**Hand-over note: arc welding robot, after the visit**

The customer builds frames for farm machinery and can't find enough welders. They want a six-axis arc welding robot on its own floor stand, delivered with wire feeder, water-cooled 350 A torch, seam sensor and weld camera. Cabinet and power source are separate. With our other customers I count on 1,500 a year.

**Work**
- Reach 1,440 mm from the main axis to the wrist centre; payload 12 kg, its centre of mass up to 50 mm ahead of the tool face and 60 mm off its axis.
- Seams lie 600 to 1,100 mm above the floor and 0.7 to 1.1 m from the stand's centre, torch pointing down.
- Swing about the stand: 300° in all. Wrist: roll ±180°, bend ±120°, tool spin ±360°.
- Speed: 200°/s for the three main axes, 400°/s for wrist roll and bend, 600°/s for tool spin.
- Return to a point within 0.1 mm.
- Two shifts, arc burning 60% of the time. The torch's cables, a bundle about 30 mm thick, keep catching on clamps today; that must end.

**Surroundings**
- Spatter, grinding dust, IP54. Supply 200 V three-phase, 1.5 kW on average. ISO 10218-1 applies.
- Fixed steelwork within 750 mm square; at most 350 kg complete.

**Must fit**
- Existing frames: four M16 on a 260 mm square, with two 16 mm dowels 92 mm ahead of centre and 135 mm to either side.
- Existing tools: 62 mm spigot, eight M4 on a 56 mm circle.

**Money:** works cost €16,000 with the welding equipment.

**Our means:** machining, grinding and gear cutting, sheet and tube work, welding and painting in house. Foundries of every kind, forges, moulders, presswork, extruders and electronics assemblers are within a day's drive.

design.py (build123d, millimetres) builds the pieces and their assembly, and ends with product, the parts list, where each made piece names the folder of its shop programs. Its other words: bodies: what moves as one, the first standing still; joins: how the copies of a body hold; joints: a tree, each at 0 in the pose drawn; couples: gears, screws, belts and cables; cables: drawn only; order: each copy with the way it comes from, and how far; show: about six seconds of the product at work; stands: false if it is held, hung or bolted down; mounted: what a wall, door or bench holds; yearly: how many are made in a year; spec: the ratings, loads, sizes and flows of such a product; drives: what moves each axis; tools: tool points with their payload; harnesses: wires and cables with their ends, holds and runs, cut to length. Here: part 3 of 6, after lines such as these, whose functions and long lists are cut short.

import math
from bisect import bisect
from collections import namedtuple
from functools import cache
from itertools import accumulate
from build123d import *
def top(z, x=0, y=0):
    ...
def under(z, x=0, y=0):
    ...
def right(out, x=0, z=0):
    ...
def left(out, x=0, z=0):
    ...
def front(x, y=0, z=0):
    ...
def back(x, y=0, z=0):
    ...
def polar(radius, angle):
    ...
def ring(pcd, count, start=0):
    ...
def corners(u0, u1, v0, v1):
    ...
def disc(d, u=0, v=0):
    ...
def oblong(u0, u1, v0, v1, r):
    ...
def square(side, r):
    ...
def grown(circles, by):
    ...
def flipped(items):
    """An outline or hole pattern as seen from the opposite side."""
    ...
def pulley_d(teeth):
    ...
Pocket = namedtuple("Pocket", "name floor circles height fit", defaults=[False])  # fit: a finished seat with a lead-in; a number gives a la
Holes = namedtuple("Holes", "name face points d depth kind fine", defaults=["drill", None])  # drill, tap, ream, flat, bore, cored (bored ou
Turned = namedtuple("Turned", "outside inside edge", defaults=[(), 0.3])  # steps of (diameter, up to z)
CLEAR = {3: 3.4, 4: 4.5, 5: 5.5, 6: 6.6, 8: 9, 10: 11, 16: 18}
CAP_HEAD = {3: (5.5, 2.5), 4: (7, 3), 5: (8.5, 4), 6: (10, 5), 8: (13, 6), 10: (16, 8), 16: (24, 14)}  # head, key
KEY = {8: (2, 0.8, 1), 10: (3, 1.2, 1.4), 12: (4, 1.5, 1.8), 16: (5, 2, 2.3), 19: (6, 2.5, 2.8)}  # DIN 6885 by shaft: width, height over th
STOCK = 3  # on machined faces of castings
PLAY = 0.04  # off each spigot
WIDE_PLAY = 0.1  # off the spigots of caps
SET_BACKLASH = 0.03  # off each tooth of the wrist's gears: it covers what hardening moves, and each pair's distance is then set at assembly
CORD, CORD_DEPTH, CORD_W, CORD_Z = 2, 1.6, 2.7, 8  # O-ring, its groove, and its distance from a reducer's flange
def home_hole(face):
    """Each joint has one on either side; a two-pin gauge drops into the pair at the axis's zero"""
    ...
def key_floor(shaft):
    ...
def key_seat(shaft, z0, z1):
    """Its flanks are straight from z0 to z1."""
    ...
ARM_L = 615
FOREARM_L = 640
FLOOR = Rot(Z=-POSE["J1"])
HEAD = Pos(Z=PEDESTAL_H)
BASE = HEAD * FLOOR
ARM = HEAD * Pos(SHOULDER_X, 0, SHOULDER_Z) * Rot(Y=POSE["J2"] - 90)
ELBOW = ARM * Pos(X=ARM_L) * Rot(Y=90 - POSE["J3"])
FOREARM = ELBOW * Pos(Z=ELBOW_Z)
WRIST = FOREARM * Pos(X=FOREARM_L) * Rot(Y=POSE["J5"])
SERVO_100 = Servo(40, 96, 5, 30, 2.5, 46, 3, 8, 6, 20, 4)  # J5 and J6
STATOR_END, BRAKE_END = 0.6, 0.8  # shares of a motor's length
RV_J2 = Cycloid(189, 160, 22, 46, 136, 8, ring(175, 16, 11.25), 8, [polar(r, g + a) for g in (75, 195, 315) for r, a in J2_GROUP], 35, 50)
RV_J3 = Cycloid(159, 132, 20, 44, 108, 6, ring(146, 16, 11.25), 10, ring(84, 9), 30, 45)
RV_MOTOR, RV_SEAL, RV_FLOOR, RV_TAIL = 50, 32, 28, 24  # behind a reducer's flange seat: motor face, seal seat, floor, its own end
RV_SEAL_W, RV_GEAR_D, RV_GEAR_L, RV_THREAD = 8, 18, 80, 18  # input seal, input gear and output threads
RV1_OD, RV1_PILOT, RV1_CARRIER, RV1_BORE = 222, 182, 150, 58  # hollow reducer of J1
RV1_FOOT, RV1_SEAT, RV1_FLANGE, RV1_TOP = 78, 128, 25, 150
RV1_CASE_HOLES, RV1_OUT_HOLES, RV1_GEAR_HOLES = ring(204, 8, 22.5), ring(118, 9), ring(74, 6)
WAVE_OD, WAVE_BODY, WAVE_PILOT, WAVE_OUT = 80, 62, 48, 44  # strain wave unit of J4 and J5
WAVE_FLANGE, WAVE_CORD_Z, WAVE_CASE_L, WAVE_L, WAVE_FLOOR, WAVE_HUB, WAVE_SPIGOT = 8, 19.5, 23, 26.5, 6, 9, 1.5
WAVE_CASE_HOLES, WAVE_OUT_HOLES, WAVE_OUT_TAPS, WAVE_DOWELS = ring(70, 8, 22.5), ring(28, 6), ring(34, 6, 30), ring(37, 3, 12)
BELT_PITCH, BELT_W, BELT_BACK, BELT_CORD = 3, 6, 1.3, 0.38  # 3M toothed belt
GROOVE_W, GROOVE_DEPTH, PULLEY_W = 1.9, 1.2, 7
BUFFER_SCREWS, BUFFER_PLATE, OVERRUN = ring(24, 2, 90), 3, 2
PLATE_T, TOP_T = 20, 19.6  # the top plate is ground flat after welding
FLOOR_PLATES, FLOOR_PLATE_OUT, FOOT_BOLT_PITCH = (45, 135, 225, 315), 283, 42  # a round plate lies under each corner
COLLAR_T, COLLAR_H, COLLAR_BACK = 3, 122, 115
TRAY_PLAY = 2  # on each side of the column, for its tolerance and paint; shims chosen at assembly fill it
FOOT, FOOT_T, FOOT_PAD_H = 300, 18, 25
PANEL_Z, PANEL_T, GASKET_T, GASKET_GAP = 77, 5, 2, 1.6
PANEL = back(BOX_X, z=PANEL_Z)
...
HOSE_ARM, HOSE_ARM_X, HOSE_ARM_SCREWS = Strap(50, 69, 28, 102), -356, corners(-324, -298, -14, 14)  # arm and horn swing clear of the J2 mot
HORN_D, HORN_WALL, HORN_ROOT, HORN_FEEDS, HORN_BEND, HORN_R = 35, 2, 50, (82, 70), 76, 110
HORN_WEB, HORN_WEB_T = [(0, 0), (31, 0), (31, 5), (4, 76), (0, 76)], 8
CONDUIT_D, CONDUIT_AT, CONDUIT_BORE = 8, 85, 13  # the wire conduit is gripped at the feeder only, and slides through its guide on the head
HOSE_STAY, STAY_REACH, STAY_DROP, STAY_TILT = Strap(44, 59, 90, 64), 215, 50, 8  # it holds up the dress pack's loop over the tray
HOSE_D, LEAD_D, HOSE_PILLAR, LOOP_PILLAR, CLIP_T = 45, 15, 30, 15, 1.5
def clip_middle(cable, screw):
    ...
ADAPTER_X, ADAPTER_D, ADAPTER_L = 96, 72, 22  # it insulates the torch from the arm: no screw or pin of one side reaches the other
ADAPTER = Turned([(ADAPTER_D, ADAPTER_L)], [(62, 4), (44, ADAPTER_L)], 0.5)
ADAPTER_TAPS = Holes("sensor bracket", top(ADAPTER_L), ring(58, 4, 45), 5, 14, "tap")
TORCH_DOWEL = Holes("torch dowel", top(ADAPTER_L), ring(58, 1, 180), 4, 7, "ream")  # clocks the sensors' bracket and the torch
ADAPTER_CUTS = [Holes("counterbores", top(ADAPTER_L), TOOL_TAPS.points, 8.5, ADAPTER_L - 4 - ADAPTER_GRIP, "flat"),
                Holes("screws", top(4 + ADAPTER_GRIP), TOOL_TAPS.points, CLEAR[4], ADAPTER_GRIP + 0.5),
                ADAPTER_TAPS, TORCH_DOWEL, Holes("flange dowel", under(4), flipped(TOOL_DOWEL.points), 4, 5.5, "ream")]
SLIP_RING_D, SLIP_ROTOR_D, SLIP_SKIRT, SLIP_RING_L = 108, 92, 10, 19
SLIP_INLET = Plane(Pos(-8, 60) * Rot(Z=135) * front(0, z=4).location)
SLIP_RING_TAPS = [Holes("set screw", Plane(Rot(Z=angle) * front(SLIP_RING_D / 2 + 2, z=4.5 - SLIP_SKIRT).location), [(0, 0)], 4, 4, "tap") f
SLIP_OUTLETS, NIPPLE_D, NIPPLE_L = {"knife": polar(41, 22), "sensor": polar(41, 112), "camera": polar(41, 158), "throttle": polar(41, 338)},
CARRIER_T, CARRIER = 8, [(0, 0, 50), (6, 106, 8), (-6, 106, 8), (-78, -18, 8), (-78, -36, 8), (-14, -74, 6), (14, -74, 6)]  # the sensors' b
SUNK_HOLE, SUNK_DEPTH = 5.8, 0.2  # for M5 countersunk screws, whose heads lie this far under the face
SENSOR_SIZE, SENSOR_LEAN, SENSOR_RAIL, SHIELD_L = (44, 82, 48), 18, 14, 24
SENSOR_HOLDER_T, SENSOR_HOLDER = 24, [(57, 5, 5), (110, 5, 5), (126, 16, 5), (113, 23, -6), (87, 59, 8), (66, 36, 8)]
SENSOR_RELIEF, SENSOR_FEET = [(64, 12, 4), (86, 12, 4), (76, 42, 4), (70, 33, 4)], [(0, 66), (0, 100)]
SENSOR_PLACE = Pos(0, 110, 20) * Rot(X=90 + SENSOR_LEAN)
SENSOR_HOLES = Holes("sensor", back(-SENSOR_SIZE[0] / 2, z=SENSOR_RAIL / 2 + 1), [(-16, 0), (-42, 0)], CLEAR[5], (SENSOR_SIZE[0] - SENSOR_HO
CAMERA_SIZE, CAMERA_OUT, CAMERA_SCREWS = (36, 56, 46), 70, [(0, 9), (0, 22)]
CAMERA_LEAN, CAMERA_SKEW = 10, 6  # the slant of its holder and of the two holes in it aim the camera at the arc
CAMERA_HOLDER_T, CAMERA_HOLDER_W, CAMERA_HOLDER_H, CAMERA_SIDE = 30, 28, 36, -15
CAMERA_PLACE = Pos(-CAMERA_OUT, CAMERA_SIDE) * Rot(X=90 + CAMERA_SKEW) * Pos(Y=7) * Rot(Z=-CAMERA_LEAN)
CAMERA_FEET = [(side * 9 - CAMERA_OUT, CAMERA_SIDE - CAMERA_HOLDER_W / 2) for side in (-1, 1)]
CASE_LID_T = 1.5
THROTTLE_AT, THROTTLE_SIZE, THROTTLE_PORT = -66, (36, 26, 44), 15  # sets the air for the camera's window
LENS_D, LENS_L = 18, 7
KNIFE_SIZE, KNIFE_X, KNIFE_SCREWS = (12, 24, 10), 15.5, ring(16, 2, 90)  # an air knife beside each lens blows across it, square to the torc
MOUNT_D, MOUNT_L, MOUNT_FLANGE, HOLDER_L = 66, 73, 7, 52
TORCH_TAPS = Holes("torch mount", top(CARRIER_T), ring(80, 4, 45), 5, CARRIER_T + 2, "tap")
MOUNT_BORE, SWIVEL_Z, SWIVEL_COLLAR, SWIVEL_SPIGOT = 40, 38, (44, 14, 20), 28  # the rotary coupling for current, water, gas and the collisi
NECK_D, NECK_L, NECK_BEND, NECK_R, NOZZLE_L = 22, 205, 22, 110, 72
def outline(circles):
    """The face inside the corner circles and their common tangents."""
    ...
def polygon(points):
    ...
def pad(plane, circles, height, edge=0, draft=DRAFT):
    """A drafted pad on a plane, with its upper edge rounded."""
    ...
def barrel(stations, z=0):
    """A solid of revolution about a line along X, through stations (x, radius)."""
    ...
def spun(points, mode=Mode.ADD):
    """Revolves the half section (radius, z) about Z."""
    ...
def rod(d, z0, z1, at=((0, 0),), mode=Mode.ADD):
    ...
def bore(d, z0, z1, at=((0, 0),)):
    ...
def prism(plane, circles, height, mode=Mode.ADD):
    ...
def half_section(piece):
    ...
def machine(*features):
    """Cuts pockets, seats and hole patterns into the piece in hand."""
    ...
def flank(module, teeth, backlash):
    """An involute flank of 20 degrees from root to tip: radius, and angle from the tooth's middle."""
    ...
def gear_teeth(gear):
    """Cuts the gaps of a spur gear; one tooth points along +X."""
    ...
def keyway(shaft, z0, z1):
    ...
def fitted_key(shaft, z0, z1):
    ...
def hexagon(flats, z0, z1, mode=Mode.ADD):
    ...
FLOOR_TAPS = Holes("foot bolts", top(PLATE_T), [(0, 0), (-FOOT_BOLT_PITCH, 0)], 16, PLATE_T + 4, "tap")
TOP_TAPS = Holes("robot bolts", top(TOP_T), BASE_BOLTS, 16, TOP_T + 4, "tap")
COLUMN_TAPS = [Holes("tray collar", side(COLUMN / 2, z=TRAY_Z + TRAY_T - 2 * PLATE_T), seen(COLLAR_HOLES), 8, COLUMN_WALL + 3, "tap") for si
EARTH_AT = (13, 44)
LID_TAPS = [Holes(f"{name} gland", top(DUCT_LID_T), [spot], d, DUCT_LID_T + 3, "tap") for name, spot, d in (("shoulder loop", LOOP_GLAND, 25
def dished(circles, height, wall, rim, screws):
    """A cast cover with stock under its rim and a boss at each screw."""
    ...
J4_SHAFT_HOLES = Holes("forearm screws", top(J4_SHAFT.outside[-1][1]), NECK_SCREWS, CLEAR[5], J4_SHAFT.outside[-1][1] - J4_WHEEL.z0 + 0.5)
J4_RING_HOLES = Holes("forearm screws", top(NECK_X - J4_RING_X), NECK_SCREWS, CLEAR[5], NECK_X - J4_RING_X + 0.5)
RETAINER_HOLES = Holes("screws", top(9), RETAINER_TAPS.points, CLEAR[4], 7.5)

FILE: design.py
def make_j4_motor_plate():
    with BuildPart() as plate:
        revolve(half_section(J4_PLATE), Axis.Z)
        machine(*J4_PLATE_CUTS)
    return plate.part


def make_j4_pinion():
    with BuildPart() as pinion:
        revolve(half_section(J4_PINION_BLANK), Axis.Z)
        machine(*J4_PINION_CUTS)
        gear_teeth(J4_PINION)
    return pinion.part


def make_j4_gear_shaft():
    with BuildPart() as shaft:
        revolve(half_section(J4_SHAFT), Axis.Z)
        machine(J4_SHAFT_HOLES)
        gear_teeth(J4_WHEEL)
    return shaft.part


def make_j4_seal_ring():
    with BuildPart() as seal_ring:
        revolve(half_section(J4_RING), Axis.Z)
        machine(J4_RING_HOLES)
    return seal_ring.part


def make_j4_retainer():
    with BuildPart() as retainer:
        revolve(half_section(J4_RETAINER), Axis.Z)
        machine(RETAINER_HOLES)
    return retainer.part


def make_guide_tube():
    with BuildPart() as tube:
        revolve(half_section(GUIDE_TUBE), Axis.Z)
        bore(GUIDE_BORE, 0, GUIDE_L)
    return tube.part


def make_fork_bush():
    with BuildPart() as bush:
        revolve(half_section(FORK_BUSH), Axis.Z)
    return bush.part


# ---------------------------------------------------------------- Forearm

def forearm_body():
    with BuildPart() as belt_room:
        add(pad(left(-FOREARM_HALF - STOCK), flipped(grown(FOREARM_SIDE, -RIM_W)), FOREARM_HALF + STOCK - BELT_FLOOR, 2, 3))
        for x, z in COVER_SCREWS:
            add(pad(right(BELT_FLOOR - 1, x, z), disc(12), COVER_H, draft=3), mode=Mode.SUBTRACT)
        add(pad(SLEEVE_TAPS.face, disc(54), STOCK, draft=3), mode=Mode.SUBTRACT)
    with BuildPart() as body:
        add(pad(right(0), FOREARM_SIDE, FOREARM_HALF + STOCK, draft=FOREARM_DRAFT))
        add(belt_room.part, mode=Mode.SUBTRACT)
        mirror(about=Plane.XZ)
        add(barrel(NECK))
        fillet(body.new_edges, 8)
    return body.part

def forearm_room():
    """The fork's arch, the passage, and the room of the two wrist motors."""
    arch = [(FORK_ROOT + 56, 56 - FORK_RIGHT, 56), (FOREARM_L + 80, 10 - FORK_RIGHT, 10), (FOREARM_L + 80, FORK_LEFT - 10, 10), (FORK_ROOT + 56, FORK_LEFT - 56, 56)]
    with BuildPart() as room:
        prism(top(-80), arch, 190)
        add(pad(front(FORK_ROOT - 2), disc(FORK_BOSS_D), FORK_SEAL_X + FORK_SEAL[2] + 3 - FORK_ROOT, 2, 3), mode=Mode.SUBTRACT)  # boss of the fork seal
        add(pad(right(-FORK_LEFT, FOREARM_L), disc(2 * J5_BOSS_R + 2), FORK_LEFT - J5_BOSS_Y, 2, 3), mode=Mode.SUBTRACT)
        add(pad(right(0), MOTOR_ROOM, MOTOR_ROOM_HALF, 4, 1))
        add(pad(left(0), flipped(MOTOR_ROOM), MOTOR_ROOM_HALF, 4, 1))
        add(pad(back(FORK_ROOT - 2), disc(FORK_BOSS_D), FORK_ROOT - 2 - FORK_SEAL_X + FORK_BUSH_L, 2, 3), mode=Mode.SUBTRACT)  # boss of the fork bush
        add(barrel([(NECK_X - 40, J4_BORE / 2), (266, J4_BORE / 2), (290, FORK_BORE / 2), (FORK_ROOT + 30, FORK_BORE / 2)]))
    return room.part


def make_forearm():
    with BuildPart() as forearm:
        add(forearm_body())
        add(forearm_room(), mode=Mode.SUBTRACT)
        machine(*FOREARM_FIXTURE, *FOREARM_CUTS, FOREARM_LEAD_TAP, *FOREARM_HOMES)
    return forearm.part


def cover_body(seen):
    return dished(seen(grown(FOREARM_SIDE, -2)), COVER_H, COVER_WALL, RIM_W - 2, seen(COVER_SCREWS))


@cache
def make_right_cover():
    with BuildPart() as cover:
        add(cover_body(list))
        machine(*cover_cuts(list))
    return cover.part


def make_left_cover():
    with BuildPart() as cover:
        mirror(make_right_cover(), about=Plane.XZ)
    return cover.part


WRIST_MOTOR_TAPS = Holes("motor", under(0), ring(SERVO_100.pcd, 4, 45), 3, MOUNT_T + 1, "tap")


@cache
def make_motor_mount():
    with BuildPart() as mount:
        with BuildSketch():
            add(outline(MOUNT_OUTLINE))
            Circle(SERVO_100.pilot / 2 + 0.1, mode=Mode.SUBTRACT)
            with Locations(*MOUNT_SCREWS):
                SlotCenterToCenter(MOUNT_SLOT, CLEAR[4], mode=Mode.SUBTRACT)  # to tension the belt
        extrude(amount=MOUNT_T)
        machine(WRIST_MOTOR_TAPS)
    return mount.part


def pulley(blank, teeth):
    length = blank.outside[-1][1]
    with BuildPart() as wheel:
        revolve(half_section(blank), Axis.Z)
        keyway(blank.inside[0][0], 0, length)
        with BuildSketch(top(length - PULLEY_W)):
            with PolarLocations(pulley_d(teeth) / 2 - GROOVE_DEPTH + 2, teeth):
                SlotOverall(4, GROOVE_W)
        extrude(amount=PULLEY_W, mode=Mode.SUBTRACT)
    return wheel.part


def make_j5_motor_pulley():
    return pulley(motor_pulley(J5_TEETH[0]), J5_TEETH[0])


def make_j6_motor_pulley():
    return pulley(motor_pulley(J6_TEETH[0]), J6_TEETH[0])


def make_j5_pulley():
    return pulley(J5_PULLEY, J5_TEETH[1])


def make_j6_pulley():
    return pulley(J6_PULLEY, J6_TEETH[1])


J5_HOUSING_HOLES = Holes("screws", top(8), WAVE_CASE_HOLES, CLEAR[3], 6.5)
J5_PLUG_TAPS = Holes("grease inlet and vent", top(8), ring(40, 2, 90), 5, 9.6, "tap")  # shut by set screws


def make_j5_housing():
    with BuildPart() as housing:
        revolve(half_section(J5_HOUSING), Axis.Z)
        machine(J5_HOUSING_HOLES, J5_PLUG_TAPS)
    return housing.part


def make_j5_input_shaft():
    with BuildPart() as shaft:
        revolve(half_section(J5_SHAFT), Axis.Z)
        machine(*J5_SHAFT_CUTS)
    return shaft.part


def make_pivot_sleeve():
    with BuildPart() as sleeve:
        revolve(half_section(PIVOT_SLEEVE), Axis.Z)
        machine(*SLEEVE_CUTS)
    return sleeve.part


# ---------------------------------------------------------------- Wrist

def wrist_body():
    x0, x1 = -40, WRIST_FACE + STOCK
    with BuildPart() as body:
        prism(right(-WRIST_R), EAR, 3 * WRIST_R)
        with BuildSketch(top(-WRIST_R)):  # the ears thin toward their tips
            Polygon((x0, -EAR_RIGHT - 1), (x1, -EAR_RIGHT - 3.6), (x1, 1.6 - EAR_IN), (x0, -EAR_IN - 1), align=None)
            Polygon((x0, EAR_IN + 1), (x1, EAR_IN - 1.6), (x1, EAR_LEFT + 3.6), (x0, EAR_LEFT + 1), align=None)
        extrude(amount=2 * WRIST_R, mode=Mode.INTERSECT)
        add(pad(back(EAR[1][0]), disc(2 * WRIST_R), EAR[1][0] - WRIST_BACK, 5))
        add(pad(front(EAR[1][0]), disc(2 * WRIST_R), x1 - EAR[1][0]))
        add(barrel([(WRIST_BACK, 23), (62, 24), (64, 36), (x1, 38)]), mode=Mode.SUBTRACT)
    return body.part


def make_wrist_body():
    with BuildPart() as wrist:
        add(wrist_body())
        machine(*WRIST_CUTS, *WRIST_HOMES)
    return wrist.part


def make_j6_pinion_shaft():
    with BuildPart() as shaft:
        revolve(half_section(J6_SHAFT), Axis.Z)
        machine(*J6_SHAFT_CUTS)
        gear_teeth(J6_PINION)
    return shaft.part


def make_eccentric_sleeve():
    with BuildPart() as sleeve:
        revolve(half_section(ECCENTRIC), Axis.Z)
        revolve(Pos(Y=-THROW) * half_section(ECCENTRIC_GROUND), Axis((0, -THROW, 0), (0, 0, 1)), mode=Mode.INTERSECT)
        machine(*ECCENTRIC_CUTS)
    return sleeve.part


RING_GEAR_HOLES = Holes("screws", top(RING_GEAR.outside[-1][1]), RING_GEAR_TAPS.points, CLEAR[3], 14.5)


def make_j6_ring_gear():
    with BuildPart() as gear:
        revolve(half_section(RING_GEAR), Axis.Z)
        machine(RING_GEAR_HOLES)
        gear_teeth(J6_WHEEL)
    return gear.part


def make_tool_flange():
    with BuildPart() as flange:
        revolve(half_section(TOOL_FLANGE), Axis.Z)
        machine(TOOL_TAPS, TOOL_DOWEL, RING_GEAR_TAPS)
    return flange.part


def make_j6_bearing_cap():
    with BuildPart() as cap:
        revolve(half_section(J6_CAP), Axis.Z)
        machine(*J6_CAP_CUTS)
    return cap.part


# ---------------------------------------------------------------- Mounts of the welding equipment

BRACKET_SIDE = [(BRACKET_BACK, -BRACKET_T), (BRACKET_BACK, -24), (BRACKET_BACK + 30, -BRACKET_DROP), (BRACKET_NECK - 20, -BRACKET_DROP), (BRACKET_NECK, -22),
                (BRACKET_NECK, -BRACKET_T)]  # its front corner is cut back for the J3 stop


def bracket_web():
    flat = BRACKET_HALF - 2 * BRACKET_T
    with BuildSketch() as web:
        Polygon((BRACKET_BACK, -flat), (BRACKET_NECK, -flat), (BRACKET_NECK, 4 - flat), (BRACKET_FRONT, -TONGUE_HALF),
                (BRACKET_FRONT, TONGUE_HALF), (BRACKET_NECK, flat - 4), (BRACKET_NECK, flat), (BRACKET_BACK, flat), align=None)
        with Locations(*FEEDER_TAPS.points):
            Circle(CLEAR[8] / 2, mode=Mode.SUBTRACT)
        with Locations(*FEEDER_SCREWS):
            Circle(BUSH_HOLE / 2, mode=Mode.SUBTRACT)
        with Locations(*HOSE_ARM_SCREWS):
            Circle(CLEAR[6] / 2, mode=Mode.SUBTRACT)
    return web.sketch


def make_feeder_bracket():
    flat = BRACKET_HALF - 2 * BRACKET_T
    with BuildPart() as bracket:
        extrude(bracket_web(), BRACKET_T)
        revolve(right(flat) * polygon(corners(BRACKET_BACK, BRACKET_NECK, 0, BRACKET_T)), Axis((0, -flat, -BRACKET_T), (1, 0, 0)), 90)
        extrude(right(BRACKET_HALF) * polygon(BRACKET_SIDE), BRACKET_T, dir=(0, 1, 0))
        mirror(about=Plane.XZ)
    return bracket.part


BEAM_HOLES = [Holes("pad screws", top(BEAM_T), FEEDER_TAPS.points, CLEAR[8], BEAM_T + 1, "sink"),
              Holes("feeder screws", top(BEAM_T), FEEDER_SCREWS, BUSH_HOLE, BEAM_T + 1), Holes("hose arm screws", top(BEAM_T), HOSE_ARM_SCREWS, CLEAR[6], BEAM_T + 1)]


def make_feeder_beam():
    with BuildPart() as beam:
        extrude(outline(BEAM), BEAM_T)
        machine(*BEAM_HOLES)
    return beam.part


def make_feeder_insulator():
    with BuildPart() as plate:
        extrude(outline(INSULATOR), INSULATOR_T)
        with Locations(*FEEDER_SCREWS):
            Hole(4)
    return plate.part


def strap_leg(strap):
    """The outer face of a strap's leg, at the end of its bend."""
    return Pos(Z=STRAP_T + STRAP_BEND) * Rot(Y=-strap.angle) * Pos(Z=-STRAP_T - STRAP_BEND)


def strap_end(strap, length):
    with BuildSketch() as flat:
        add(polygon(corners(*sorted((0, length)), -strap.width / 2, strap.width / 2)))
        fillet(flat.vertices().group_by(Axis.X)[length > 0], 8)
    return flat.sketch


def bent_strap(strap, taps):
    with BuildPart() as bar:
        extrude(strap_end(strap, -strap.foot), STRAP_T)
        revolve(front(0) * polygon(corners(-strap.width / 2, strap.width / 2, 0, STRAP_T)), Axis((0, 0, STRAP_T + STRAP_BEND), (0, -1, 0)), strap.angle)
        extrude(strap_leg(strap) * strap_end(strap, strap.leg), STRAP_T)
        machine(*taps)
    return bar.part


HOSE_ARM_TAPS = [Holes("beam", under(0), [(HOSE_ARM_X - x, y) for x, y in HOSE_ARM_SCREWS], 6, STRAP_T + 2, "tap"),
                 Holes("conduit gland", Plane(strap_leg(HOSE_ARM)).offset(STRAP_T), [(CONDUIT_AT, 0)], 20, STRAP_T + 3, "tap")]
STAY_CLIP = strap_leg(HOSE_STAY) * Pos(X=STAY_DROP) * Rot(X=180) * Rot(Z=90 - STAY_TILT)
STAY_HOLES = [Holes("lug", under(0), [(x - STAY_REACH, y) for x, y in STAY_TAPS.points], CLEAR[8], STRAP_T + 1),
              Holes("hose clamp", Plane(STAY_CLIP), [(0, 0)], 8, STRAP_T + 3, "tap")]


def make_hose_arm():
    return bent_strap(HOSE_ARM, HOSE_ARM_TAPS)


def make_hose_stay():
    return bent_strap(HOSE_STAY, STAY_HOLES)


def horn_path():
    with BuildLine() as path:
        leg = Line((0, 0), (-HORN_FEEDS[0], 0))
        bend = JernArc(leg @ 1, leg % 1, HORN_R, HORN_BEND)
        Line(bend @ 1, bend @ 1 + (bend % 1) * HORN_FEEDS[1])
    return Plane.XZ * path.wire()


def make_hose_horn():
    with BuildPart() as horn:
        with BuildSketch(Plane.YZ):
            Circle(HORN_D / 2)
            Circle(HORN_D / 2 - HORN_WALL, mode=Mode.SUBTRACT)
        sweep(path=horn_path())
    return horn.part


def make_horn_web():
    with BuildPart() as web:
        extrude(polygon(HORN_WEB), HORN_WEB_T)
    return web.part


def make_torch_adapter():
    with BuildPart() as adapter:
        revolve(half_section(ADAPTER), Axis.Z)
        machine(*ADAPTER_CUTS)
    return adapter.part


THROTTLE_SCREWS = [(-10, THROTTLE_AT), (10, THROTTLE_AT)]
CARRIER_CUTS = [
    Pocket("torch spigot", top(-0.5), disc(44), CARRIER_T + 0.5, True),
    Holes("adapter screws", top(CARRIER_T), ADAPTER_TAPS.points, SUNK_HOLE, CARRIER_T + 1, "sink"), TORCH_TAPS,
    Holes("torch dowel", top(CARRIER_T), TORCH_DOWEL.points, TORCH_DOWEL.d, CARRIER_T + 1, "ream"),
    Holes("outlets", top(CARRIER_T), list(SLIP_OUTLETS.values()), NIPPLE_D, CARRIER_T + 1),
    Holes("holder screws", under(0), flipped(SENSOR_FEET + CAMERA_FEET + THROTTLE_SCREWS), SUNK_HOLE, CARRIER_T + 1, "sink"),
]
CARRIER_HOME = home_hole(right(80, z=CARRIER_T / 2))


def make_sensor_bracket():
    with BuildPart() as bracket:
        extrude(outline(CARRIER), CARRIER_T)
        machine(*CARRIER_CUTS, CARRIER_HOME)
    return bracket.part


# The two holders are drawn lying on their sides; these are their places on the bracket.
SENSOR_HOLDER_PLACE, CAMERA_HOLDER_PLACE = front(-SENSOR_HOLDER_T / 2).location, front(-CAMERA_OUT - CAMERA_HOLDER_T / 2).location
SENSOR_FOOT_TAPS = Holes("bracket", Plane(SENSOR_HOLDER_PLACE.inverse() * under(0).location), flipped(SENSOR_FEET), 5, 10, "tap")
SENSOR_HOLDER_CUTS = [
    Pocket("relief", top(SENSOR_HOLDER_T - 4), SENSOR_RELIEF, 4), Pocket("relief", under(4), flipped(SENSOR_RELIEF), 4),
    Holes("sensor", Plane(SENSOR_HOLDER_PLACE.inverse() * SENSOR_PLACE * SENSOR_HOLES.face.offset(-SENSOR_HOLES.depth).location), SENSOR_HOLES.points, 5, 12, "tap"),
]
CAMERA_HOLDER = [(CAMERA_SIDE - (3 + u) / math.cos(math.radians(CAMERA_SKEW)) - v * math.tan(math.radians(CAMERA_SKEW)), v, 3)
                 for u, v in corners(CAMERA_HOLDER_W - 6, 0, 3, CAMERA_HOLDER_H - 3)]
CAMERA_HOLDER_HOLES = [
    Holes("bracket", Plane(CAMERA_HOLDER_PLACE.inverse() * under(0).location), flipped(CAMERA_FEET), 5, 10, "tap"),
    Holes("camera", Plane(CAMERA_HOLDER_PLACE.inverse() * CAMERA_PLACE).offset(CAMERA_HOLDER_W), CAMERA_SCREWS, CLEAR[4], CAMERA_HOLDER_W + 1),
]


def make_sensor_holder():
    with BuildPart() as holder:
        extrude(outline(SENSOR_HOLDER), SENSOR_HOLDER_T)
        machine(*SENSOR_HOLDER_CUTS, SENSOR_FOOT_TAPS)
    return holder.part


def make_camera_holder():
    with BuildPart() as holder:
        extrude(outline(CAMERA_HOLDER), CAMERA_HOLDER_T)
        machine(*CAMERA_HOLDER_HOLES)
    return holder.part


# ---------------------------------------------------------------- Bought: servo motors (flange face at z = 0, shaft toward +z)

def servo_section(s, z0, z1, inset=0):
    prism(top(z0), square(s.side - 2 * inset, s.side / 8), z1 - z0)
    relief = CAP_HEAD[s.screw][0] / 2 + 1
    for angle in range(45, 360, 90):
        prism(top(z0), [(*polar(s.pcd / 2, angle), relief), (*polar(s.pcd, angle), s.pcd / 3)], z1 - z0, Mode.SUBTRACT)


def servo_socket(s, encoder):
    """The mouth of a motor's power or encoder socket, with z the way the plug comes out."""
    if s.side > 60:
        return back(-s.side / 2 - 16, z=-s.length * (0.9 if encoder else 0.5))
    if s.side > 40:
        return top(-s.length * BRAKE_END - 4, -s.side / 2 - 4, 9 if encoder else -9)
    return under(-s.length - 3, 0, 7 if encoder else -7)


def socket_shell(s, encoder):
    mouth = servo_socket(s, encoder)
    prism(mouth.offset(-22 if s.side > 60 else -8), disc(15 if encoder else 20) if s.side > 60 else square(12, 1), 22 if s.side > 60 else 8)


@cache
def make_stator(s):
    with BuildPart() as stator:
        servo_section(s, -s.length * STATOR_END, -s.flange)
        prism(top(-s.flange), square(s.side, s.side / 12), s.flange)
        rod(s.pilot - PLAY, 0, s.pilot_h)
        if s.side > 60:
            socket_shell(s, False)
        bore(CLEAR[s.screw], -s.flange, 0, ring(s.pcd, 4, 45))
        bore(s.side / 2 + 1, -s.length * STATOR_END, -s.flange)
        bore(s.shaft + 4.1, -s.flange, s.pilot_h)
    return stator.part


@cache
def make_rotor(s):
    with BuildPart() as rotor:
        rod(s.shaft + 4, -s.length * BRAKE_END - 6, s.collar)
        rod(s.side / 2, 0.5 - s.length * STATOR_END, -s.flange - 0.5)
        rod(s.shaft - 0.02, s.collar, s.shaft_l)
        fitted_key(s.shaft, s.collar + 2, s.shaft_l - 1)
        bore(s.end_screw, s.shaft_l - 3 * s.end_screw, s.shaft_l)
    return rotor.part


@cache
def make_brake(s):
    with BuildPart() as brake:
        if s.side > 60:
            rod(0.8 * s.side, -s.length * BRAKE_END, -s.length * STATOR_END)
        else:
            servo_section(s, -s.length * BRAKE_END, -s.length * STATOR_END, s.side / 80)
        bore(s.shaft + 4.1, -s.length, 0)
    return brake.part


@cache
def make_encoder(s):
    with BuildPart() as encoder:
        if s.side > 60:
            add(pad(under(-s.length * BRAKE_END), [(0, 0, 0.36 * s.side), (12 - s.side / 2, 0, 14)], s.length * (1 - BRAKE_END), 4))
        else:
            servo_section(s, -s.length, -s.length * BRAKE_END, s.side / 40)
        for which in (True,) if s.side > 60 else (True, False):
            socket_shell(s, which)
        bore(s.shaft + 5, -s.length * BRAKE_END - 7, 0)
    return encoder.part


# ---------------------------------------------------------------- Bought: reducers, gears, belts, bearings and seals

def cord_groove(pilot, z):
    spun(corners(pilot / 2 - CORD_DEPTH, pilot / 2, z - CORD_W / 2, z + CORD_W / 2), Mode.SUBTRACT)


@cache
def make_o_ring(inside):
    with BuildPart() as o_ring:
        Torus((inside + CORD) / 2, CORD / 2)
    return o_ring.part


def make_j1_reducer_case():
    with BuildPart() as case:
        rod(RV1_PILOT - 2 * PLAY, RV1_FOOT + 8, RV1_TOP)
        rod(RV1_OD, RV1_SEAT - RV1_FLANGE, RV1_SEAT)
        bore(RV1_CARRIER + 0.04, RV1_FOOT, RV1_TOP)
        bore(CLEAR[10], RV1_FOOT, RV1_SEAT, RV1_CASE_HOLES)
        cord_groove(RV1_PILOT, RV1_SEAT + CORD_Z)
    return case.part


def make_j1_reducer_carrier():
    with BuildPart() as carrier:
        rod(RV1_CARRIER - PLAY, RV1_FOOT, RV1_TOP)
        bore(RV1_BORE, RV1_FOOT, RV1_TOP)
        bore(RV1_BORE + 15, RV1_SEAT - 0.1, RV1_SEAT + 10.1)
        bore(10, RV1_FOOT, RV1_FOOT + RV_THREAD, RV1_OUT_HOLES)
    return carrier.part


def make_j1_reducer_input():
    with BuildPart() as sleeve:
        rod(RV1_BORE - 0.06, RV1_SEAT - RV1_FLANGE, J1_WHEEL_Z + 5)
        rod(RV1_BORE + 14, RV1_SEAT, RV1_SEAT + 10)
        rod(86, RV1_TOP + 0.3, J1_WHEEL_Z)
        bore(TUBE_D + 2, RV1_FOOT, J1_ROOF)
        bore(5, RV1_TOP, J1_WHEEL_Z, RV1_GEAR_HOLES)
    return sleeve.part


def make_reducer_case(rv):
    """Flange seat at z = 0, output toward +z."""
    with BuildPart() as case:
        rod(rv.pilot - PLAY, 4 - RV_TAIL, rv.out - 7)
        rod(rv.od, 0, rv.flange)
        bore(rv.carrier + 0.04, -RV_TAIL, rv.out)
        bore(CLEAR[rv.screw], 0, rv.flange, rv.case_holes)
        cord_groove(rv.pilot, -CORD_Z)
    return case.part


def make_reducer_carrier(rv):
    with BuildPart() as carrier:
        rod(rv.carrier - PLAY, -RV_TAIL, rv.out)
        bore(rv.hub + 3, -RV_TAIL, 0)
        bore(RV_GEAR_D + 1, 0, rv.out)
        bore(rv.out_screw, rv.out - RV_THREAD, rv.out, rv.out_holes)
    return carrier.part


def make_input_gear(rv, s):
    """Counted from the motor's flange face; a screw down its middle draws it onto the shaft."""
    with BuildPart() as gear:
        rod(rv.hub, s.collar, s.shaft_l + 6)
        rod(RV_GEAR_D, s.shaft_l + 6, RV_GEAR_L)
        bore(s.shaft, s.collar, s.shaft_l + 0.5)
        keyway(s.shaft, s.collar, s.shaft_l + 0.5)
        bore(CLEAR[s.end_screw], 0, RV_GEAR_L)
    return gear.part


@cache
def make_circular_spline():
    """Input side at z = 0, output toward +z; the unit has its own crossed-roller bearing."""
    with BuildPart() as case:
        rod(WAVE_OD, 0, WAVE_FLANGE)
        rod(WAVE_BODY - PLAY, WAVE_FLANGE, WAVE_CASE_L)
        cord_groove(WAVE_BODY, WAVE_CORD_Z)
        bore(WAVE_OUT + 0.04, 0, WAVE_CASE_L)
        bore(WAVE_PILOT, 0, 2.2)
        bore(CLEAR[3], 0, WAVE_FLANGE, WAVE_CASE_HOLES)
    return case.part


@cache
def make_flexspline():
    with BuildPart() as cup:
        rod(WAVE_OUT - PLAY, 2.5, WAVE_L)
        bore(WAVE_OUT - 2, 0, WAVE_L - WAVE_FLOOR)
        bore(16, 0, WAVE_L)
        bore(CLEAR[4], 0, WAVE_L, WAVE_OUT_HOLES)
        bore(4, 0, WAVE_L, WAVE_OUT_TAPS + WAVE_DOWELS)
    return cup.part


@cache
def make_wave_generator():
    with BuildPart() as cam:
        rod(18, 0, WAVE_HUB)
        rod(WAVE_OUT - 2.1, 2.5, WAVE_HUB - 0.5)
        bore(8, 0, WAVE_HUB)
        keyway(8, 0, WAVE_HUB)
    return cam.part


def bevel_teeth(teeth, mate):
    """Adds straight bevel teeth whose cones meet at the origin; gives the toe and heel of the root cone as (radius, z)."""
    cone, distance = math.atan2(teeth, mate), BEVEL_MODULE * math.hypot(teeth, mate) / 2
    toe = 1 - BEVEL_FACE / distance
    side = flank(BEVEL_MODULE, teeth / math.cos(cone), SET_BACKLASH)
    on_back_cone = lambda u, v: Vector(u * math.cos(cone), v, distance / math.cos(cone) - u * math.sin(cone))
    half = [(side[0][0] - 0.5, side[0][1]), *side]
    heel = [on_back_cone(*polar(r, -a)) for r, a in half] + [on_back_cone(*polar(r, a)) for r, a in half[::-1]]
    tooth = Solid.make_loft([Wire.make_polygon([p * share for p in heel]) for share in (0.99, toe + 0.01)], True)
    with PolarLocations(0, teeth):
        add(tooth)
    root = on_back_cone(side[0][0], 0)
    return (root.X * toe, root.Z * toe), (root.X, root.Z)


BEVEL_SHANK = (PINION_BEARINGS[0] - BEVEL_SHIM - J6_OFFSET, PULLEY_Y + PULLEY_W - 0.5 - J6_OFFSET)


def make_bevel_pinion():
    with BuildPart() as pinion:
        toe, heel = bevel_teeth(*BEVEL_TEETH)
        spun([(0, toe[1]), toe, heel, (SHANK_D / 2 + 1.3, heel[1] + 0.3), (SHANK_D / 2 + 1.3, BEVEL_SHANK[0]), (0, BEVEL_SHANK[0])])
        rod(SHANK_D, *BEVEL_SHANK)
        machine(key_seat(SHANK_D, BEVEL_SHANK[1] - KEY_L, BEVEL_SHANK[1] + 1))
        bore(4, BEVEL_SHANK[1] - 9, BEVEL_SHANK[1])
    return pinion.part


def make_bevel_wheel():
    with BuildPart() as wheel:
        toe, heel = bevel_teeth(*BEVEL_TEETH[::-1])
        hub, rear = 8.5, J6_SHAFT_BEARINGS[0] - BEVEL_SHIM
        spun([(WHEEL_BORE / 2, BEVEL_FRONT), (hub, BEVEL_FRONT), (hub, toe[1]), toe, heel, (heel[0], 11), (hub, 11), (hub, rear), (WHEEL_BORE / 2, rear)])
        keyway(WHEEL_BORE, 0, rear)
    return wheel.part


def make_belt(teeth, span):
    """The large pulley at the origin, the small one toward -x."""
    wheels = [(0, 0, pulley_d(teeth[1]) / 2), (-span, 0, pulley_d(teeth[0]) / 2)]
    with BuildPart() as belt:
        prism(Plane.XY, grown(wheels, BELT_BACK), BELT_W)
        prism(Plane.XY, wheels, BELT_W, Mode.SUBTRACT)
    return belt.part


@cache
def make_ring(inside, outside, width):
    """A washer, or one ring of a bearing."""
    with BuildPart() as washer:
        spun(corners(inside / 2, outside / 2, 0, width))
    return washer.part


def raceway(size, play=0):
    r, row, middle = round(size[0] + (size[1] - size[0]) * (0.325 if size[0] < 50 else 0.45), 1) / 2 + play, (size[1] - size[0]) / 16, size[2] / 2
    return [(r, 0), (r, middle - row), (r - row, middle), (r, middle + row), (r, size[2])]


def make_inner_ring(size):
    with BuildPart() as inner:
        spun([(size[0] / 2, 0), *raceway(size), (size[0] / 2, size[2])])
    return inner.part


def make_outer_ring(size):
    with BuildPart() as outer:
        spun([(size[1] / 2, 0), (size[1] / 2, size[2]), *raceway(size, 0.03)[::-1]])
    return outer.part


def make_lip_seal(shaft, seat, width):
    """The lip is drawn 0.1 into its shaft."""
    r, outer = shaft / 2 - 0.1, seat / 2
    with BuildPart() as seal:
        spun([(r + 0.8, 0), (outer, 0), (outer, width), (outer - 1.2, width), (outer - 1.2, 1.2), (r + 1.8, 1.2), (r + 1.2, width - 1), (r, width - 1), (r, width - 2)])
    return seal.part


@cache
def make_end_bush():
    """Rounds the guide tube's edge, which lies at z = 0"""
    inner, outer = GUIDE_BORE / 2, GUIDE_D / 2 - PLAY
    with BuildPart() as bush:
        with BuildSketch(Plane.XZ) as section:
            Polygon((inner, 0), (outer, 0), (outer, -7), (outer + 1.2, -7), (outer + 1.2, 3), (inner, 3), align=None)
            fillet(section.vertices().group_by(Axis.Y)[-1], 1.8)
        revolve(axis=Axis.Z)
    return bush.part


def make_sealing_cap(d, width):
    with BuildPart() as cap:
        rod(d, -width, 0)
        bore(d - 3, -width, -1.5)
    return cap.part


@cache
def make_key(length):
    with BuildPart() as key:
        prism(front(key_floor(8)), [(0, 1 - length / 2, 1), (0, length / 2 - 1, 1)], 2)
    return key.part


def make_square_key(shaft, length):
    side = KEY[shaft][0]
    with BuildPart() as key:
        with BuildSketch(front(key_floor(shaft))):
            Rectangle(side, length)
        extrude(amount=side)
    return key.part


@cache
def make_end_washer():
    inside, outside, height = END_WASHER
    head = 1.12 * 4
    with BuildPart() as washer:
        spun([(inside / 2, 0), (outside / 2, 0), (outside / 2, height), (head, height), (inside / 2, height - head + inside / 2)])
    return washer.part


# ---------------------------------------------------------------- Bought: screws and small parts

@cache
def make_screw(d, length):
    head, key = CAP_HEAD[d]
    with BuildPart() as screw:
        spun([(0, -length), (0.4 * d, -length), (d / 2, 0.1 * d - length), (d / 2, 0), (head / 2, 0), (head / 2, 0.9 * d), (head / 2 - 0.1 * d, d), (0, d)])
        hexagon(key, 0.45 * d, d, Mode.SUBTRACT)
    return screw.part


@cache
def make_button_screw(d, length):
    with BuildPart() as screw:
        spun([(0, -length), (d / 2, -length), (d / 2, 0), (0.95 * d, 0), (0.95 * d, 0.08 * d), (0.72 * d, 0.36 * d), (0.4 * d, 0.55 * d), (0, 0.55 * d)])
        hexagon(0.625 * d, 0.2 * d, d, Mode.SUBTRACT)
    return screw.part


@cache
def make_sunk_screw(d, length):
    with BuildPart() as screw:
        spun([(0, -length), (d / 2, -length), (d / 2, -0.62 * d), (1.12 * d, 0), (0, 0)])
        hexagon(2 * d / 3, -0.4 * d, 0, Mode.SUBTRACT)
    return screw.part


@cache
def make_set_screw(d, length):
    with BuildPart() as screw:
        spun([(0, -length), (0.35 * d, -length), (d / 2, 0.15 * d - length), (d / 2, 0), (0, 0)])
        hexagon(d / 2, -d / 2, 0, Mode.SUBTRACT)
    return screw.part


@cache
def make_bolt(d, length):
    with BuildPart() as bolt:
        rod(d, -length, 0)
        hexagon(1.5 * d, 0, 0.625 * d)
    return bolt.part


@cache
def make_dowel(d, length):
    with BuildPart() as dowel:
        revolve(half_section(Turned([(d, length)], edge=min(d / 10, 0.6))), Axis.Z)
    return dowel.part


@cache
def make_grease_plug():
    with BuildPart() as plug:
        rod(8, -8, 0)
        rod(12, 0, 3)
        hexagon(4, -2, 3, Mode.SUBTRACT)
    return plug.part

def make_buffer(size, screw, holes):
    width, length, height = size
    with BuildPart() as buffer:
        add(pad(Plane.XY, oblong(-width / 2, width / 2, -length / 2, length / 2, 3), height, 1))
        bore(2 * screw, BUFFER_PLATE, height, holes)
        bore(CLEAR[screw], 0, BUFFER_PLATE, holes)
    return buffer.part


@cache
def make_pillar(d, flats, height, stud):
    with BuildPart() as pillar:
        hexagon(flats, 0, height)
        rod(d, -stud, 0)
        bore(d, height - 2 * d, height)
    return pillar.part


GLAND_H, GLAND_THREAD = 22, 7


@cache
def make_gland(d, cable):
    with BuildPart() as gland:
        spun([(0, -GLAND_THREAD), (d / 2, -GLAND_THREAD), (d / 2, 4), (d / 2 + 1, 4), (d / 2 + 1, GLAND_H - 5), (d / 2 - 2, GLAND_H), (0, GLAND_H)])
        hexagon(d + 4, 0, 4)
        bore(d - 4, -GLAND_THREAD, GLAND_H - 8)
        bore(cable, 0, GLAND_H)
    return gland.part


def make_conduit_guide():
    r = CONDUIT_BORE / 2
    with BuildPart() as guide:
        rod(20, -GLAND_THREAD, 0)
        hexagon(24, 0, 6)
        spun([(0, -GLAND_THREAD), (r + 2, -GLAND_THREAD), (r, 2 - GLAND_THREAD), (r, 3), (r + 3, 6), (0, 6)], Mode.SUBTRACT)
    return guide.part


@cache
def make_clip(cable, screw):
    """DIN 3016 rubber-lined clip: screw hole at the origin, cable along x."""
    _, y, z = clip_middle(cable, screw)
    width = 2.4 * screw
    with BuildPart() as clip:
        prism(Plane.XY, oblong(-width / 2, width / 2, -width / 2, y, 2), 2 * CLIP_T)
        prism(front(-width / 2, y, z + 0.1), disc(cable + 2 * CLIP_T), width)
        prism(front(-width / 2, y, z), disc(cable), width, Mode.SUBTRACT)
        bore(CLEAR[screw], 0, 2 * CLIP_T)
    return clip.part


SOCKET_FLANGE, SOCKET_BACK = 4, 12


@cache
def make_base_socket():
    with BuildPart() as socket:
        prism(Plane.XY, oblong(-21, 21, -44, 44, 4), SOCKET_FLANGE)
        prism(top(-SOCKET_BACK), oblong(-14.5, 14.5, -32.5, 32.5, 2), SOCKET_BACK)
        prism(Plane.XY, oblong(-18, 18, -34.5, 34.5, 4), 26)
        prism(top(10), oblong(-15, 15, -31.5, 31.5, 2), 16, Mode.SUBTRACT)
        bore(CLEAR[3], 0, SOCKET_FLANGE, SOCKET_HOLES)
    return socket.part


def make_battery():
    with BuildPart() as cell:
        prism(front(-BATTERY_L / 2), disc(BATTERY_D), BATTERY_L)
    return cell.part


# ---------------------------------------------------------------- Bought: welding equipment

INLET_L = 24
FEEDER_INLETS = {  # y, z and size of the sockets at its back
    "wire": (0, FEEDER_OUTLET, 18), "control": (-36, 132, 22), "gas": (34, 132, 14), "current1": (-40, 88, 24), "current2": (-26, 50, 24), "water": (42, 90, 14), "return": (28, 50, 14)}
DRIVE_PLATE_T = 6
OUTLET_STUB = (20, 12)  # the thread by which the central connector is screwed into the drive
OUTLET_TAP = Holes("central connector", front(FEEDER_X[1]), [(0, FEEDER_OUTLET)], OUTLET_STUB[0], OUTLET_STUB[1] + 4, "tap")
DRIVE_PLATE_TAPS = Holes("drive plate", front(FEEDER_X[1]), corners(-46, 46, 16, FEEDER_H - 16) + [(0, 28), (20, 128)], 6, 12, "tap")
FEEDER_LID_TAPS = Holes("lid", right(FEEDER_HALF), corners(FEEDER_X[0] + 10, FEEDER_X[1] - 10, 26, FEEDER_H - 26), 4, 10, "tap")


def make_wire_feeder():
    x0, x1 = FEEDER_X
    with BuildPart() as feeder:
        prism(front(x0), oblong(-FEEDER_HALF, FEEDER_HALF, 0, FEEDER_H, 12), x1 - x0)
        for x in (x0 + 18, x0 + 56, x1 - 26):  # hinges and catch of its lid
            prism(top(FEEDER_H - 2, x, 16 - FEEDER_HALF), oblong(-16, 16, -9, 9, 3), 12)
        for y, z, d in FEEDER_INLETS.values():
            prism(back(x0, y, z), disc(d), INLET_L)
        bore(6, 0, 14, FEEDER_SCREWS)
        machine(DRIVE_PLATE_TAPS, FEEDER_LID_TAPS, OUTLET_TAP)
    return feeder.part


def make_feeder_drive_plate():
    with BuildPart() as plate:
        prism(front(FEEDER_X[1]), oblong(6 - FEEDER_HALF, FEEDER_HALF - 6, 3, FEEDER_H - 3, 12), DRIVE_PLATE_T)
        prism(front(FEEDER_X[1]), [(0, FEEDER_OUTLET, 23), (-FEEDER_HALF, 68, 20)], DRIVE_PLATE_T, Mode.SUBTRACT)
        for d, length in ((16, 20), (11, 34)):  # water coupling
            prism(front(FEEDER_X[1], 34, 106), disc(d), length)
        for y, z in DRIVE_PLATE_TAPS.points:
            prism(front(FEEDER_X[1], y, z), disc(CLEAR[6]), DRIVE_PLATE_T, Mode.SUBTRACT)
    return plate.part


@cache
def make_insulating_bush():
    with BuildPart() as bush:
        rod(LARGE_WASHER[1] + 2, -BUSH_FLANGE, 0)
        rod(BUSH_HOLE - 0.4, 0, BRACKET_T + BEAM_T - 0.5)
        bore(6.2, -BUSH_FLANGE, BRACKET_T + BEAM_T)
    return bush.part


def make_feeder_outlet():
    with BuildPart() as outlet:
        spun([(0, 0), (21, 0), (21, 30), (17, 34), (17, OUTLET_L), (0, OUTLET_L)])
        rod(OUTLET_STUB[0], -OUTLET_STUB[1], 0)
    return outlet.part


def make_torch_mount():
    with BuildPart() as mount:
        spun([(0, -CARRIER_T - 3), (22 - PLAY / 2, -CARRIER_T - 3), (22 - PLAY / 2, 0), (MOUNT_D / 2, 0),
              *[(MOUNT_D / 2 - 3 * (k % 2), 19 + 5 * k) for k in range(9)], (MOUNT_D / 2, MOUNT_L - 4), (MOUNT_D / 2 - 4, MOUNT_L), (0, MOUNT_L)])
        for u, v in TORCH_TAPS.points:
            prism(Plane.XY, [(u, v, 6), (u / 2, v / 2, 11)], MOUNT_FLANGE)
        bore(MOUNT_BORE, -CARRIER_T - 3, MOUNT_L)
        bore(SWIVEL_COLLAR[0] + WIDE_PLAY, SWIVEL_Z + SWIVEL_COLLAR[1] - PLAY, SWIVEL_Z + SWIVEL_COLLAR[2] + PLAY)
        bore(CLEAR[5], 0, MOUNT_FLANGE, TORCH_TAPS.points)
        bore(TORCH_DOWEL.d, 0, MOUNT_FLANGE, TORCH_DOWEL.points)
    return mount.part


def make_torch_swivel():
    with BuildPart() as swivel:
        rod(MOUNT_BORE - WIDE_PLAY, 0, SWIVEL_COLLAR[1])
        rod(*SWIVEL_COLLAR)
        rod(SWIVEL_SPIGOT, SWIVEL_COLLAR[2], MOUNT_L - SWIVEL_Z - PLAY)
    return swivel.part


def make_torch_body():
    with BuildPart() as holder:
        spun([(3, 0), (25, 0), (25, 16), (21, 20), (20, HOLDER_L), (3, HOLDER_L)])
    return holder.part


NOZZLE = Pos(0, -NECK_R, NECK_L) * Rot(X=NECK_BEND) * Pos(Y=NECK_R)


def make_torch_neck():
    with BuildPart() as neck:
        spun([(3, 0), (17, 0), (14, 22), (14, 36), (NECK_D / 2, 38), (NECK_D / 2, NECK_L), (3, NECK_L)])
        revolve(neck.faces().sort_by(Axis.Z)[-1], Axis((0, -NECK_R, NECK_L), (1, 0, 0)), NECK_BEND)
    return neck.part


def make_gas_nozzle():
    with BuildPart() as nozzle:
        spun([(0.7, 0), (12.5, 0), (12.5, 45), (9, NOZZLE_L), (7.5, NOZZLE_L), (10.5, 45), (10.5, 10), (4, 10), (3, NOZZLE_L - 2), (0.7, NOZZLE_L - 2)])
    return nozzle.part


def slip_track(play=0):
    r = SLIP_ROTOR_D / 2 + play
    return [(r, 0), (r, SLIP_RING_L / 2 - 1), (r + 1, SLIP_RING_L / 2), (r, SLIP_RING_L / 2 + 1), (r, SLIP_RING_L)]


def make_slip_ring_stator():
    """Its skirt sits on the J6 bearing cap."""
    seat, r = J6_CAP.outside[-1][0] / 2 + PLAY, SLIP_RING_D / 2
    with BuildPart() as stator:
        spun([(0, -SLIP_SKIRT), (r, -SLIP_SKIRT), (r, SLIP_RING_L - 2), (r - 2, SLIP_RING_L), (0, SLIP_RING_L)])
        add(pad(SLIP_INLET.offset(-20), disc(18), 20, 2, 0))
        for tap in SLIP_RING_TAPS:
            prism(tap.face.offset(-3), disc(2 * tap.d), 3)
        spun([(0, SLIP_RING_L), (0, -SLIP_SKIRT), (seat, -SLIP_SKIRT), (seat, -2), (SLIP_ROTOR_D / 2 + PLAY, -2), *slip_track(PLAY)], Mode.SUBTRACT)
        for tap in SLIP_RING_TAPS:
            prism(tap.face.offset(-5), disc(tap.d), 5, Mode.SUBTRACT)
    return stator.part


def make_slip_ring_rotor():
    inside = (ADAPTER_D + WIDE_PLAY) / 2
    with BuildPart() as rotor:
        spun([(inside, 0), *slip_track(), (SLIP_ROTOR_D / 2, ADAPTER_L), (inside, ADAPTER_L)])
        rod(NIPPLE_D - WIDE_PLAY, ADAPTER_L, ADAPTER_L + NIPPLE_L, SLIP_OUTLETS.values())
    return rotor.part


def knife_seat(size, angle):
    """On an instrument's front, at this angle round its lens; x points away from the lens."""
    return Plane(left(size[1], z=-size[2] / 2).location * Rot(Z=angle) * Pos(X=KNIFE_X))


def case_lid_taps(size):
    width, length, depth = size
    return Holes("lid", back(-width / 2 - CASE_LID_T, length / 2, -depth / 2), corners(7 - length / 2, length / 2 - 7, 7 - depth / 2, depth / 2 - 7), 3, 7, "tap")


KNIFE_TAPS = [Holes("air knife", knife_seat(*case), KNIFE_SCREWS, 3, 7, "tap") for case in ((SENSOR_SIZE, 0), (CAMERA_SIZE, -90))]
CASE_LID_TAPS = [case_lid_taps(size) for size in (SENSOR_SIZE, CAMERA_SIZE)]
SENSOR_SOCKET, CAMERA_SOCKET = right(8, z=12 - SENSOR_SIZE[2]), under(-CAMERA_SIZE[2] - 8, y=14)


def sensor_case(size, socket, lid_taps, knife_taps):
    """A small instrument that hangs under z = 0, with its lens toward +y and its lid toward -x."""
    width, length, depth = size
    with BuildPart() as case:
        Box(*size, align=(Align.CENTER, Align.MIN, Align.MAX))
        chamfer(case.edges(), 1)
        add(pad(lid_taps.face.offset(-CASE_LID_T), grown([(*p, 0) for p in lid_taps.points], 5), CASE_LID_T, 0.5, 0))
        prism(left(length, z=-depth / 2), disc(LENS_D), LENS_L)
        prism(left(length + LENS_L - 1, z=-depth / 2), disc(LENS_D - 4), 1, Mode.SUBTRACT)
        prism(socket.offset(-8), disc(13), 8)
        machine(lid_taps, knife_taps)
    return case.part


def make_seam_sensor():
    with BuildPart() as sensor:
        add(sensor_case(SENSOR_SIZE, SENSOR_SOCKET, CASE_LID_TAPS[0], KNIFE_TAPS[0]))
        prism(front(-SENSOR_SIZE[0] / 2), oblong(4, SENSOR_SIZE[1] - 14, -3, SENSOR_RAIL, 3), SENSOR_HOLES.depth)  # mounting rail
        machine(SENSOR_HOLES)
    return sensor.part


def make_spatter_shield():
    """A copper channel between the sensor's window and the arc."""
    width, length, _ = SENSOR_SIZE
    with BuildPart() as shield:
        prism(left(length - 12), oblong(-width / 2, width / 2, -2, 12, 2), SHIELD_L + 12)
        prism(left(length), oblong(2 - width / 2, width / 2 - 2, 0, 20, 1), SHIELD_L, Mode.SUBTRACT)
        Box(width, length, 20, align=(Align.CENTER, Align.MIN, Align.MAX), mode=Mode.SUBTRACT)
    return shield.part


def make_weld_camera():
    with BuildPart() as camera:
        add(sensor_case(CAMERA_SIZE, CAMERA_SOCKET, CASE_LID_TAPS[1], KNIFE_TAPS[1]))
        bore(4, -9, 0, CAMERA_SCREWS)
    return camera.part


@cache
def make_air_knife():
    """The hose comes in at +x; the slit at -x lies just ahead of the lens."""
    length, width, height = KNIFE_SIZE
    with BuildPart() as knife:
        prism(Plane.XY, oblong(-length / 2, length / 2, -width / 2, width / 2, 2), height)
        prism(front(-3, z=height / 2), disc(5), length, Mode.SUBTRACT)
        prism(top(LENS_L), oblong(-length, -2.5, -LENS_D / 2, LENS_D / 2, 1), 0.4, Mode.SUBTRACT)
        bore(CLEAR[3], 0, height, KNIFE_SCREWS)
    return knife.part


def make_air_throttle():
    width, length, height = THROTTLE_SIZE
    with BuildPart() as throttle:
        prism(top(0, 0, THROTTLE_AT), oblong(-width / 2, width / 2, -length / 2, length / 2, 3), height / 2)
        rod(18, height / 2, height, [(0, THROTTLE_AT)])  # its knob
        prism(front(-width / 2, THROTTLE_AT, THROTTLE_PORT), disc(4), width, Mode.SUBTRACT)
        bore(5, 0, 10, THROTTLE_SCREWS)
    return throttle.part


# ---------------------------------------------------------------- Places

def on(frame, plane, lift=0):
    return frame * plane.location * Pos(Z=lift)


def over(frame, holes, lift=0):
    """A place above each hole of a pattern."""
    return [on(frame, holes.face, lift) * Pos(*p) for p in holes.points]


FLIP = Rot(X=180)
FLOOR_PLATES_AT = [FLOOR * Rot(Z=angle) * Pos(X=FLOOR_PLATE_OUT) for angle in FLOOR_PLATES]
FOOT_SEATS = [seat for place in FLOOR_PLATES_AT for seat in over(place, FLOOR_TAPS, PLATE_T)]
COLUMN_AT = FLOOR * Pos(Z=2 * PLATE_T)
TOP_PLATE_AT = BASE * Pos(Z=-TOP_T)
PANEL_AT = on(BASE, PANEL, GASKET_GAP)
BOARD_PLACE = PANEL_AT * Pos(*BOARD_AT, -BOARD_LIFT) * FLIP
BATTERY_CLIP_AT = PANEL_AT * Pos(*BATTERY_AT) * FLIP
EARTH_SEATS = [PANEL_AT * Pos(*EARTH_AT) * FLIP, on(BASE, BASE_EARTH_TAP.face)]
J1_MOTOR = on(HEAD, J1_MOTOR_TAPS.face) * FLIP
J1_ROTOR = J1_MOTOR * Rot(Z=90)
LID_AT = HEAD * Pos(Z=DUCT_TOP)
HEAD_CLIP_AT = over(HEAD, HEAD_CLIP_TAP, 12)[0]
J2_SEAT, J2_OUTPUT = on(HEAD, J2_CUTS["case"].face), on(ARM, right(J2_SEAT_Y))
J3_SEAT, J3_OUTPUT = on(ELBOW, J3_CUTS["case"].face), on(ARM, right(J3_SEAT_Y, ARM_L))
J2_MOTOR, J3_MOTOR = J2_SEAT * Pos(Z=-RV_MOTOR), J3_SEAT * Pos(Z=-RV_MOTOR) * Rot(Z=-90)
HOOD_AT, HATCH_AT = on(ELBOW, right(HOOD_SEAT)), on(ELBOW, HATCH_TAPS.face)
ARM_GLANDS, BAY_ENTRIES = over(LID_AT, LID_TAPS[0]) + over(HOOD_AT, HOOD_GLAND_TAP), over(ELBOW, BAY_GLAND_TAPS)
J4_PLATE_AT = on(ELBOW, J4_PLATE_TAPS.face)
J4_MOTOR = J4_PLATE_AT * Rot(Z=-90)
J4_WAVE = J4_PLATE_AT * Pos(Z=J4_PLATE_T)
J4_OUTPUT = J4_WAVE * Rot(Z=180 / J4_PINION.teeth)
J4_PINION_AT = J4_OUTPUT * Pos(Z=WAVE_L - WAVE_SPIGOT)
J4_AXIS, J6_AXIS = on(FOREARM, front(0)), on(WRIST, front(0))
J5_MOTOR, J6_MOTOR = on(FOREARM, J5_MOUNT_TAPS.face), on(FOREARM, J6_MOUNT_TAPS.face)
J5_STATOR = J5_MOTOR * Rot(Z=90)
LEFT_PIVOT, RIGHT_PIVOT = on(FOREARM, left(0, FOREARM_L)), on(FOREARM, right(0, FOREARM_L))
J5_WAVE, J5_OUTPUT = LEFT_PIVOT * Pos(Z=J5_WAVE_Y) * FLIP, on(WRIST, left(J5_WAVE_Y)) * FLIP
J5_HOUSING_AT = LEFT_PIVOT * Pos(Z=J5_WAVE_Y - 2)
BEVEL_AXIS = on(WRIST, right(0)) * Rot(Z=180)
J6_SHAFT_AXIS = on(WRIST, front(0, -J6_OFFSET)) * Rot(Z=180)
BELT_Y, PULLEY_END = PULLEY_Y + (PULLEY_W - BELT_W) / 2, PULLEY_Y + PULLEY_W
BRACKET_AT = on(ELBOW, FEEDER_PAD)
BEAM_TOP = BRACKET_AT * Pos(Z=BRACKET_T + BEAM_T)
FEEDER_AT = BEAM_TOP * Pos(Z=INSULATOR_T)
HOSE_ARM_AT = BEAM_TOP * Pos(X=HOSE_ARM_X) * Rot(Z=180)
HORN_SEAT = HOSE_ARM_AT * strap_leg(HOSE_ARM) * Pos(X=HORN_ROOT)
HORN_AT = HORN_SEAT * Rot(Y=-90) * Rot(X=180)
STAY_AT = on(HEAD, STAY_TAPS.face, STRAP_T) * Pos(X=STAY_REACH) * FLIP
STAY_CLAMP_AT = STAY_AT * STAY_CLIP
CONDUIT_GUIDE_AT, CONDUIT_GLAND_AT = over(LID_AT, LID_TAPS[2]) + over(HOSE_ARM_AT, HOSE_ARM_TAPS[1])
FLANGE_AT, ADAPTER_AT = J6_AXIS * Pos(Z=TOOL_FLANGE_X), J6_AXIS * Pos(Z=ADAPTER_X)
CARRIER_AT = on(ADAPTER_AT, ADAPTER_TAPS.face)
TORCH_AT = CARRIER_AT * Pos(Z=CARRIER_T)
SWIVEL_AT, NECK_AT = TORCH_AT * Pos(Z=SWIVEL_Z), TORCH_AT * Pos(Z=MOUNT_L + HOLDER_L)
SENSOR_AT, CAMERA_AT = TORCH_AT * SENSOR_PLACE, TORCH_AT * CAMERA_PLACE
KNIVES_AT = [on(case, taps.face) for case, taps in zip((SENSOR_AT, CAMERA_AT), KNIFE_TAPS)]
FEEDER_SEATS = [BRACKET_AT * Pos(*p, -BUSH_FLANGE) * FLIP for p in FEEDER_SCREWS]
HUB_SEATS = {joint: [output * Pos(*p, rv.out + HUB_GRIP[joint]) for p in rv.out_holes] for joint, output, rv in (("J2", J2_OUTPUT, RV_J2), ("J3", J3_OUTPUT, RV_J3))}
GREASE_PORTS = [place for frame, ports in ((HEAD, [J1_PLUG_TAPS, J2_PLUG_TAP]), (ARM, HUB_PLUG_TAPS), (ELBOW, [J3_VENT_TAP, *J4_PLUG_TAPS]), (WRIST, J6_PLUG_TAPS))
                for port in ports for place in over(frame, port)]
HOSE_CLAMP_AT = over(ARM, HOSE_TAP, HOSE_PILLAR)[0] * Rot(Z=22)
LEAD_CLIP_AT = over(ELBOW, LEAD_TAP)[0] * Rot(Z=25)
WRIST_LEAD_AT = over(FOREARM, FOREARM_LEAD_TAP)[0] * Rot(Z=-30)
RIGHT_COVER_SEATS = over(FOREARM, RIGHT_COVER_TAPS, 4)
LOOP_PILLAR_AT = RIGHT_COVER_SEATS.pop(4)  # a pillar stands in for this screw, and carries the clip from which the wrist loop hangs
LOOP_CLIP_AT = LOOP_PILLAR_AT * Pos(Z=LOOP_PILLAR) * Rot(Z=108)
FOREARM_CLIP_AT = over(FOREARM, FOREARM_CLIP_TAP, 2 * CLIP_T)[0] * Rot(Y=180)
MAIN_BUNDLE, MOTOR_BUNDLE, ARM_BUNDLE, ELBOW_BUNDLE, J3_BUNDLE, WRIST_BUNDLE = 18, 13, 12, 10, 8, 8  # sizes of the inner harnesses where they are gripped

# Each set of screws: piece, body, places. All but the two earth screws are set in thread locker, which also seals the through holes
SCREWS = {
    "foot": ("Bolt M16x40", "base", [seat * Pos(Z=3) for seat in FOOT_SEATS]),
    "collar right": ("Screw M8x16", "base", over(COLUMN_AT, COLUMN_TAPS[0], TRAY_PLAY + COLLAR_T)),
    "collar left": ("Screw M8x16", "base", over(COLUMN_AT, COLUMN_TAPS[1], TRAY_PLAY + COLLAR_T)),
    "collar front": ("Screw M8x12", "base", over(COLUMN_AT, COLUMN_TAPS[2], COLLAR_T)),
    "base": ("Screw M16x45", "base", over(TOP_PLATE_AT, TOP_TAPS, FOOT_PAD_H + 3)),
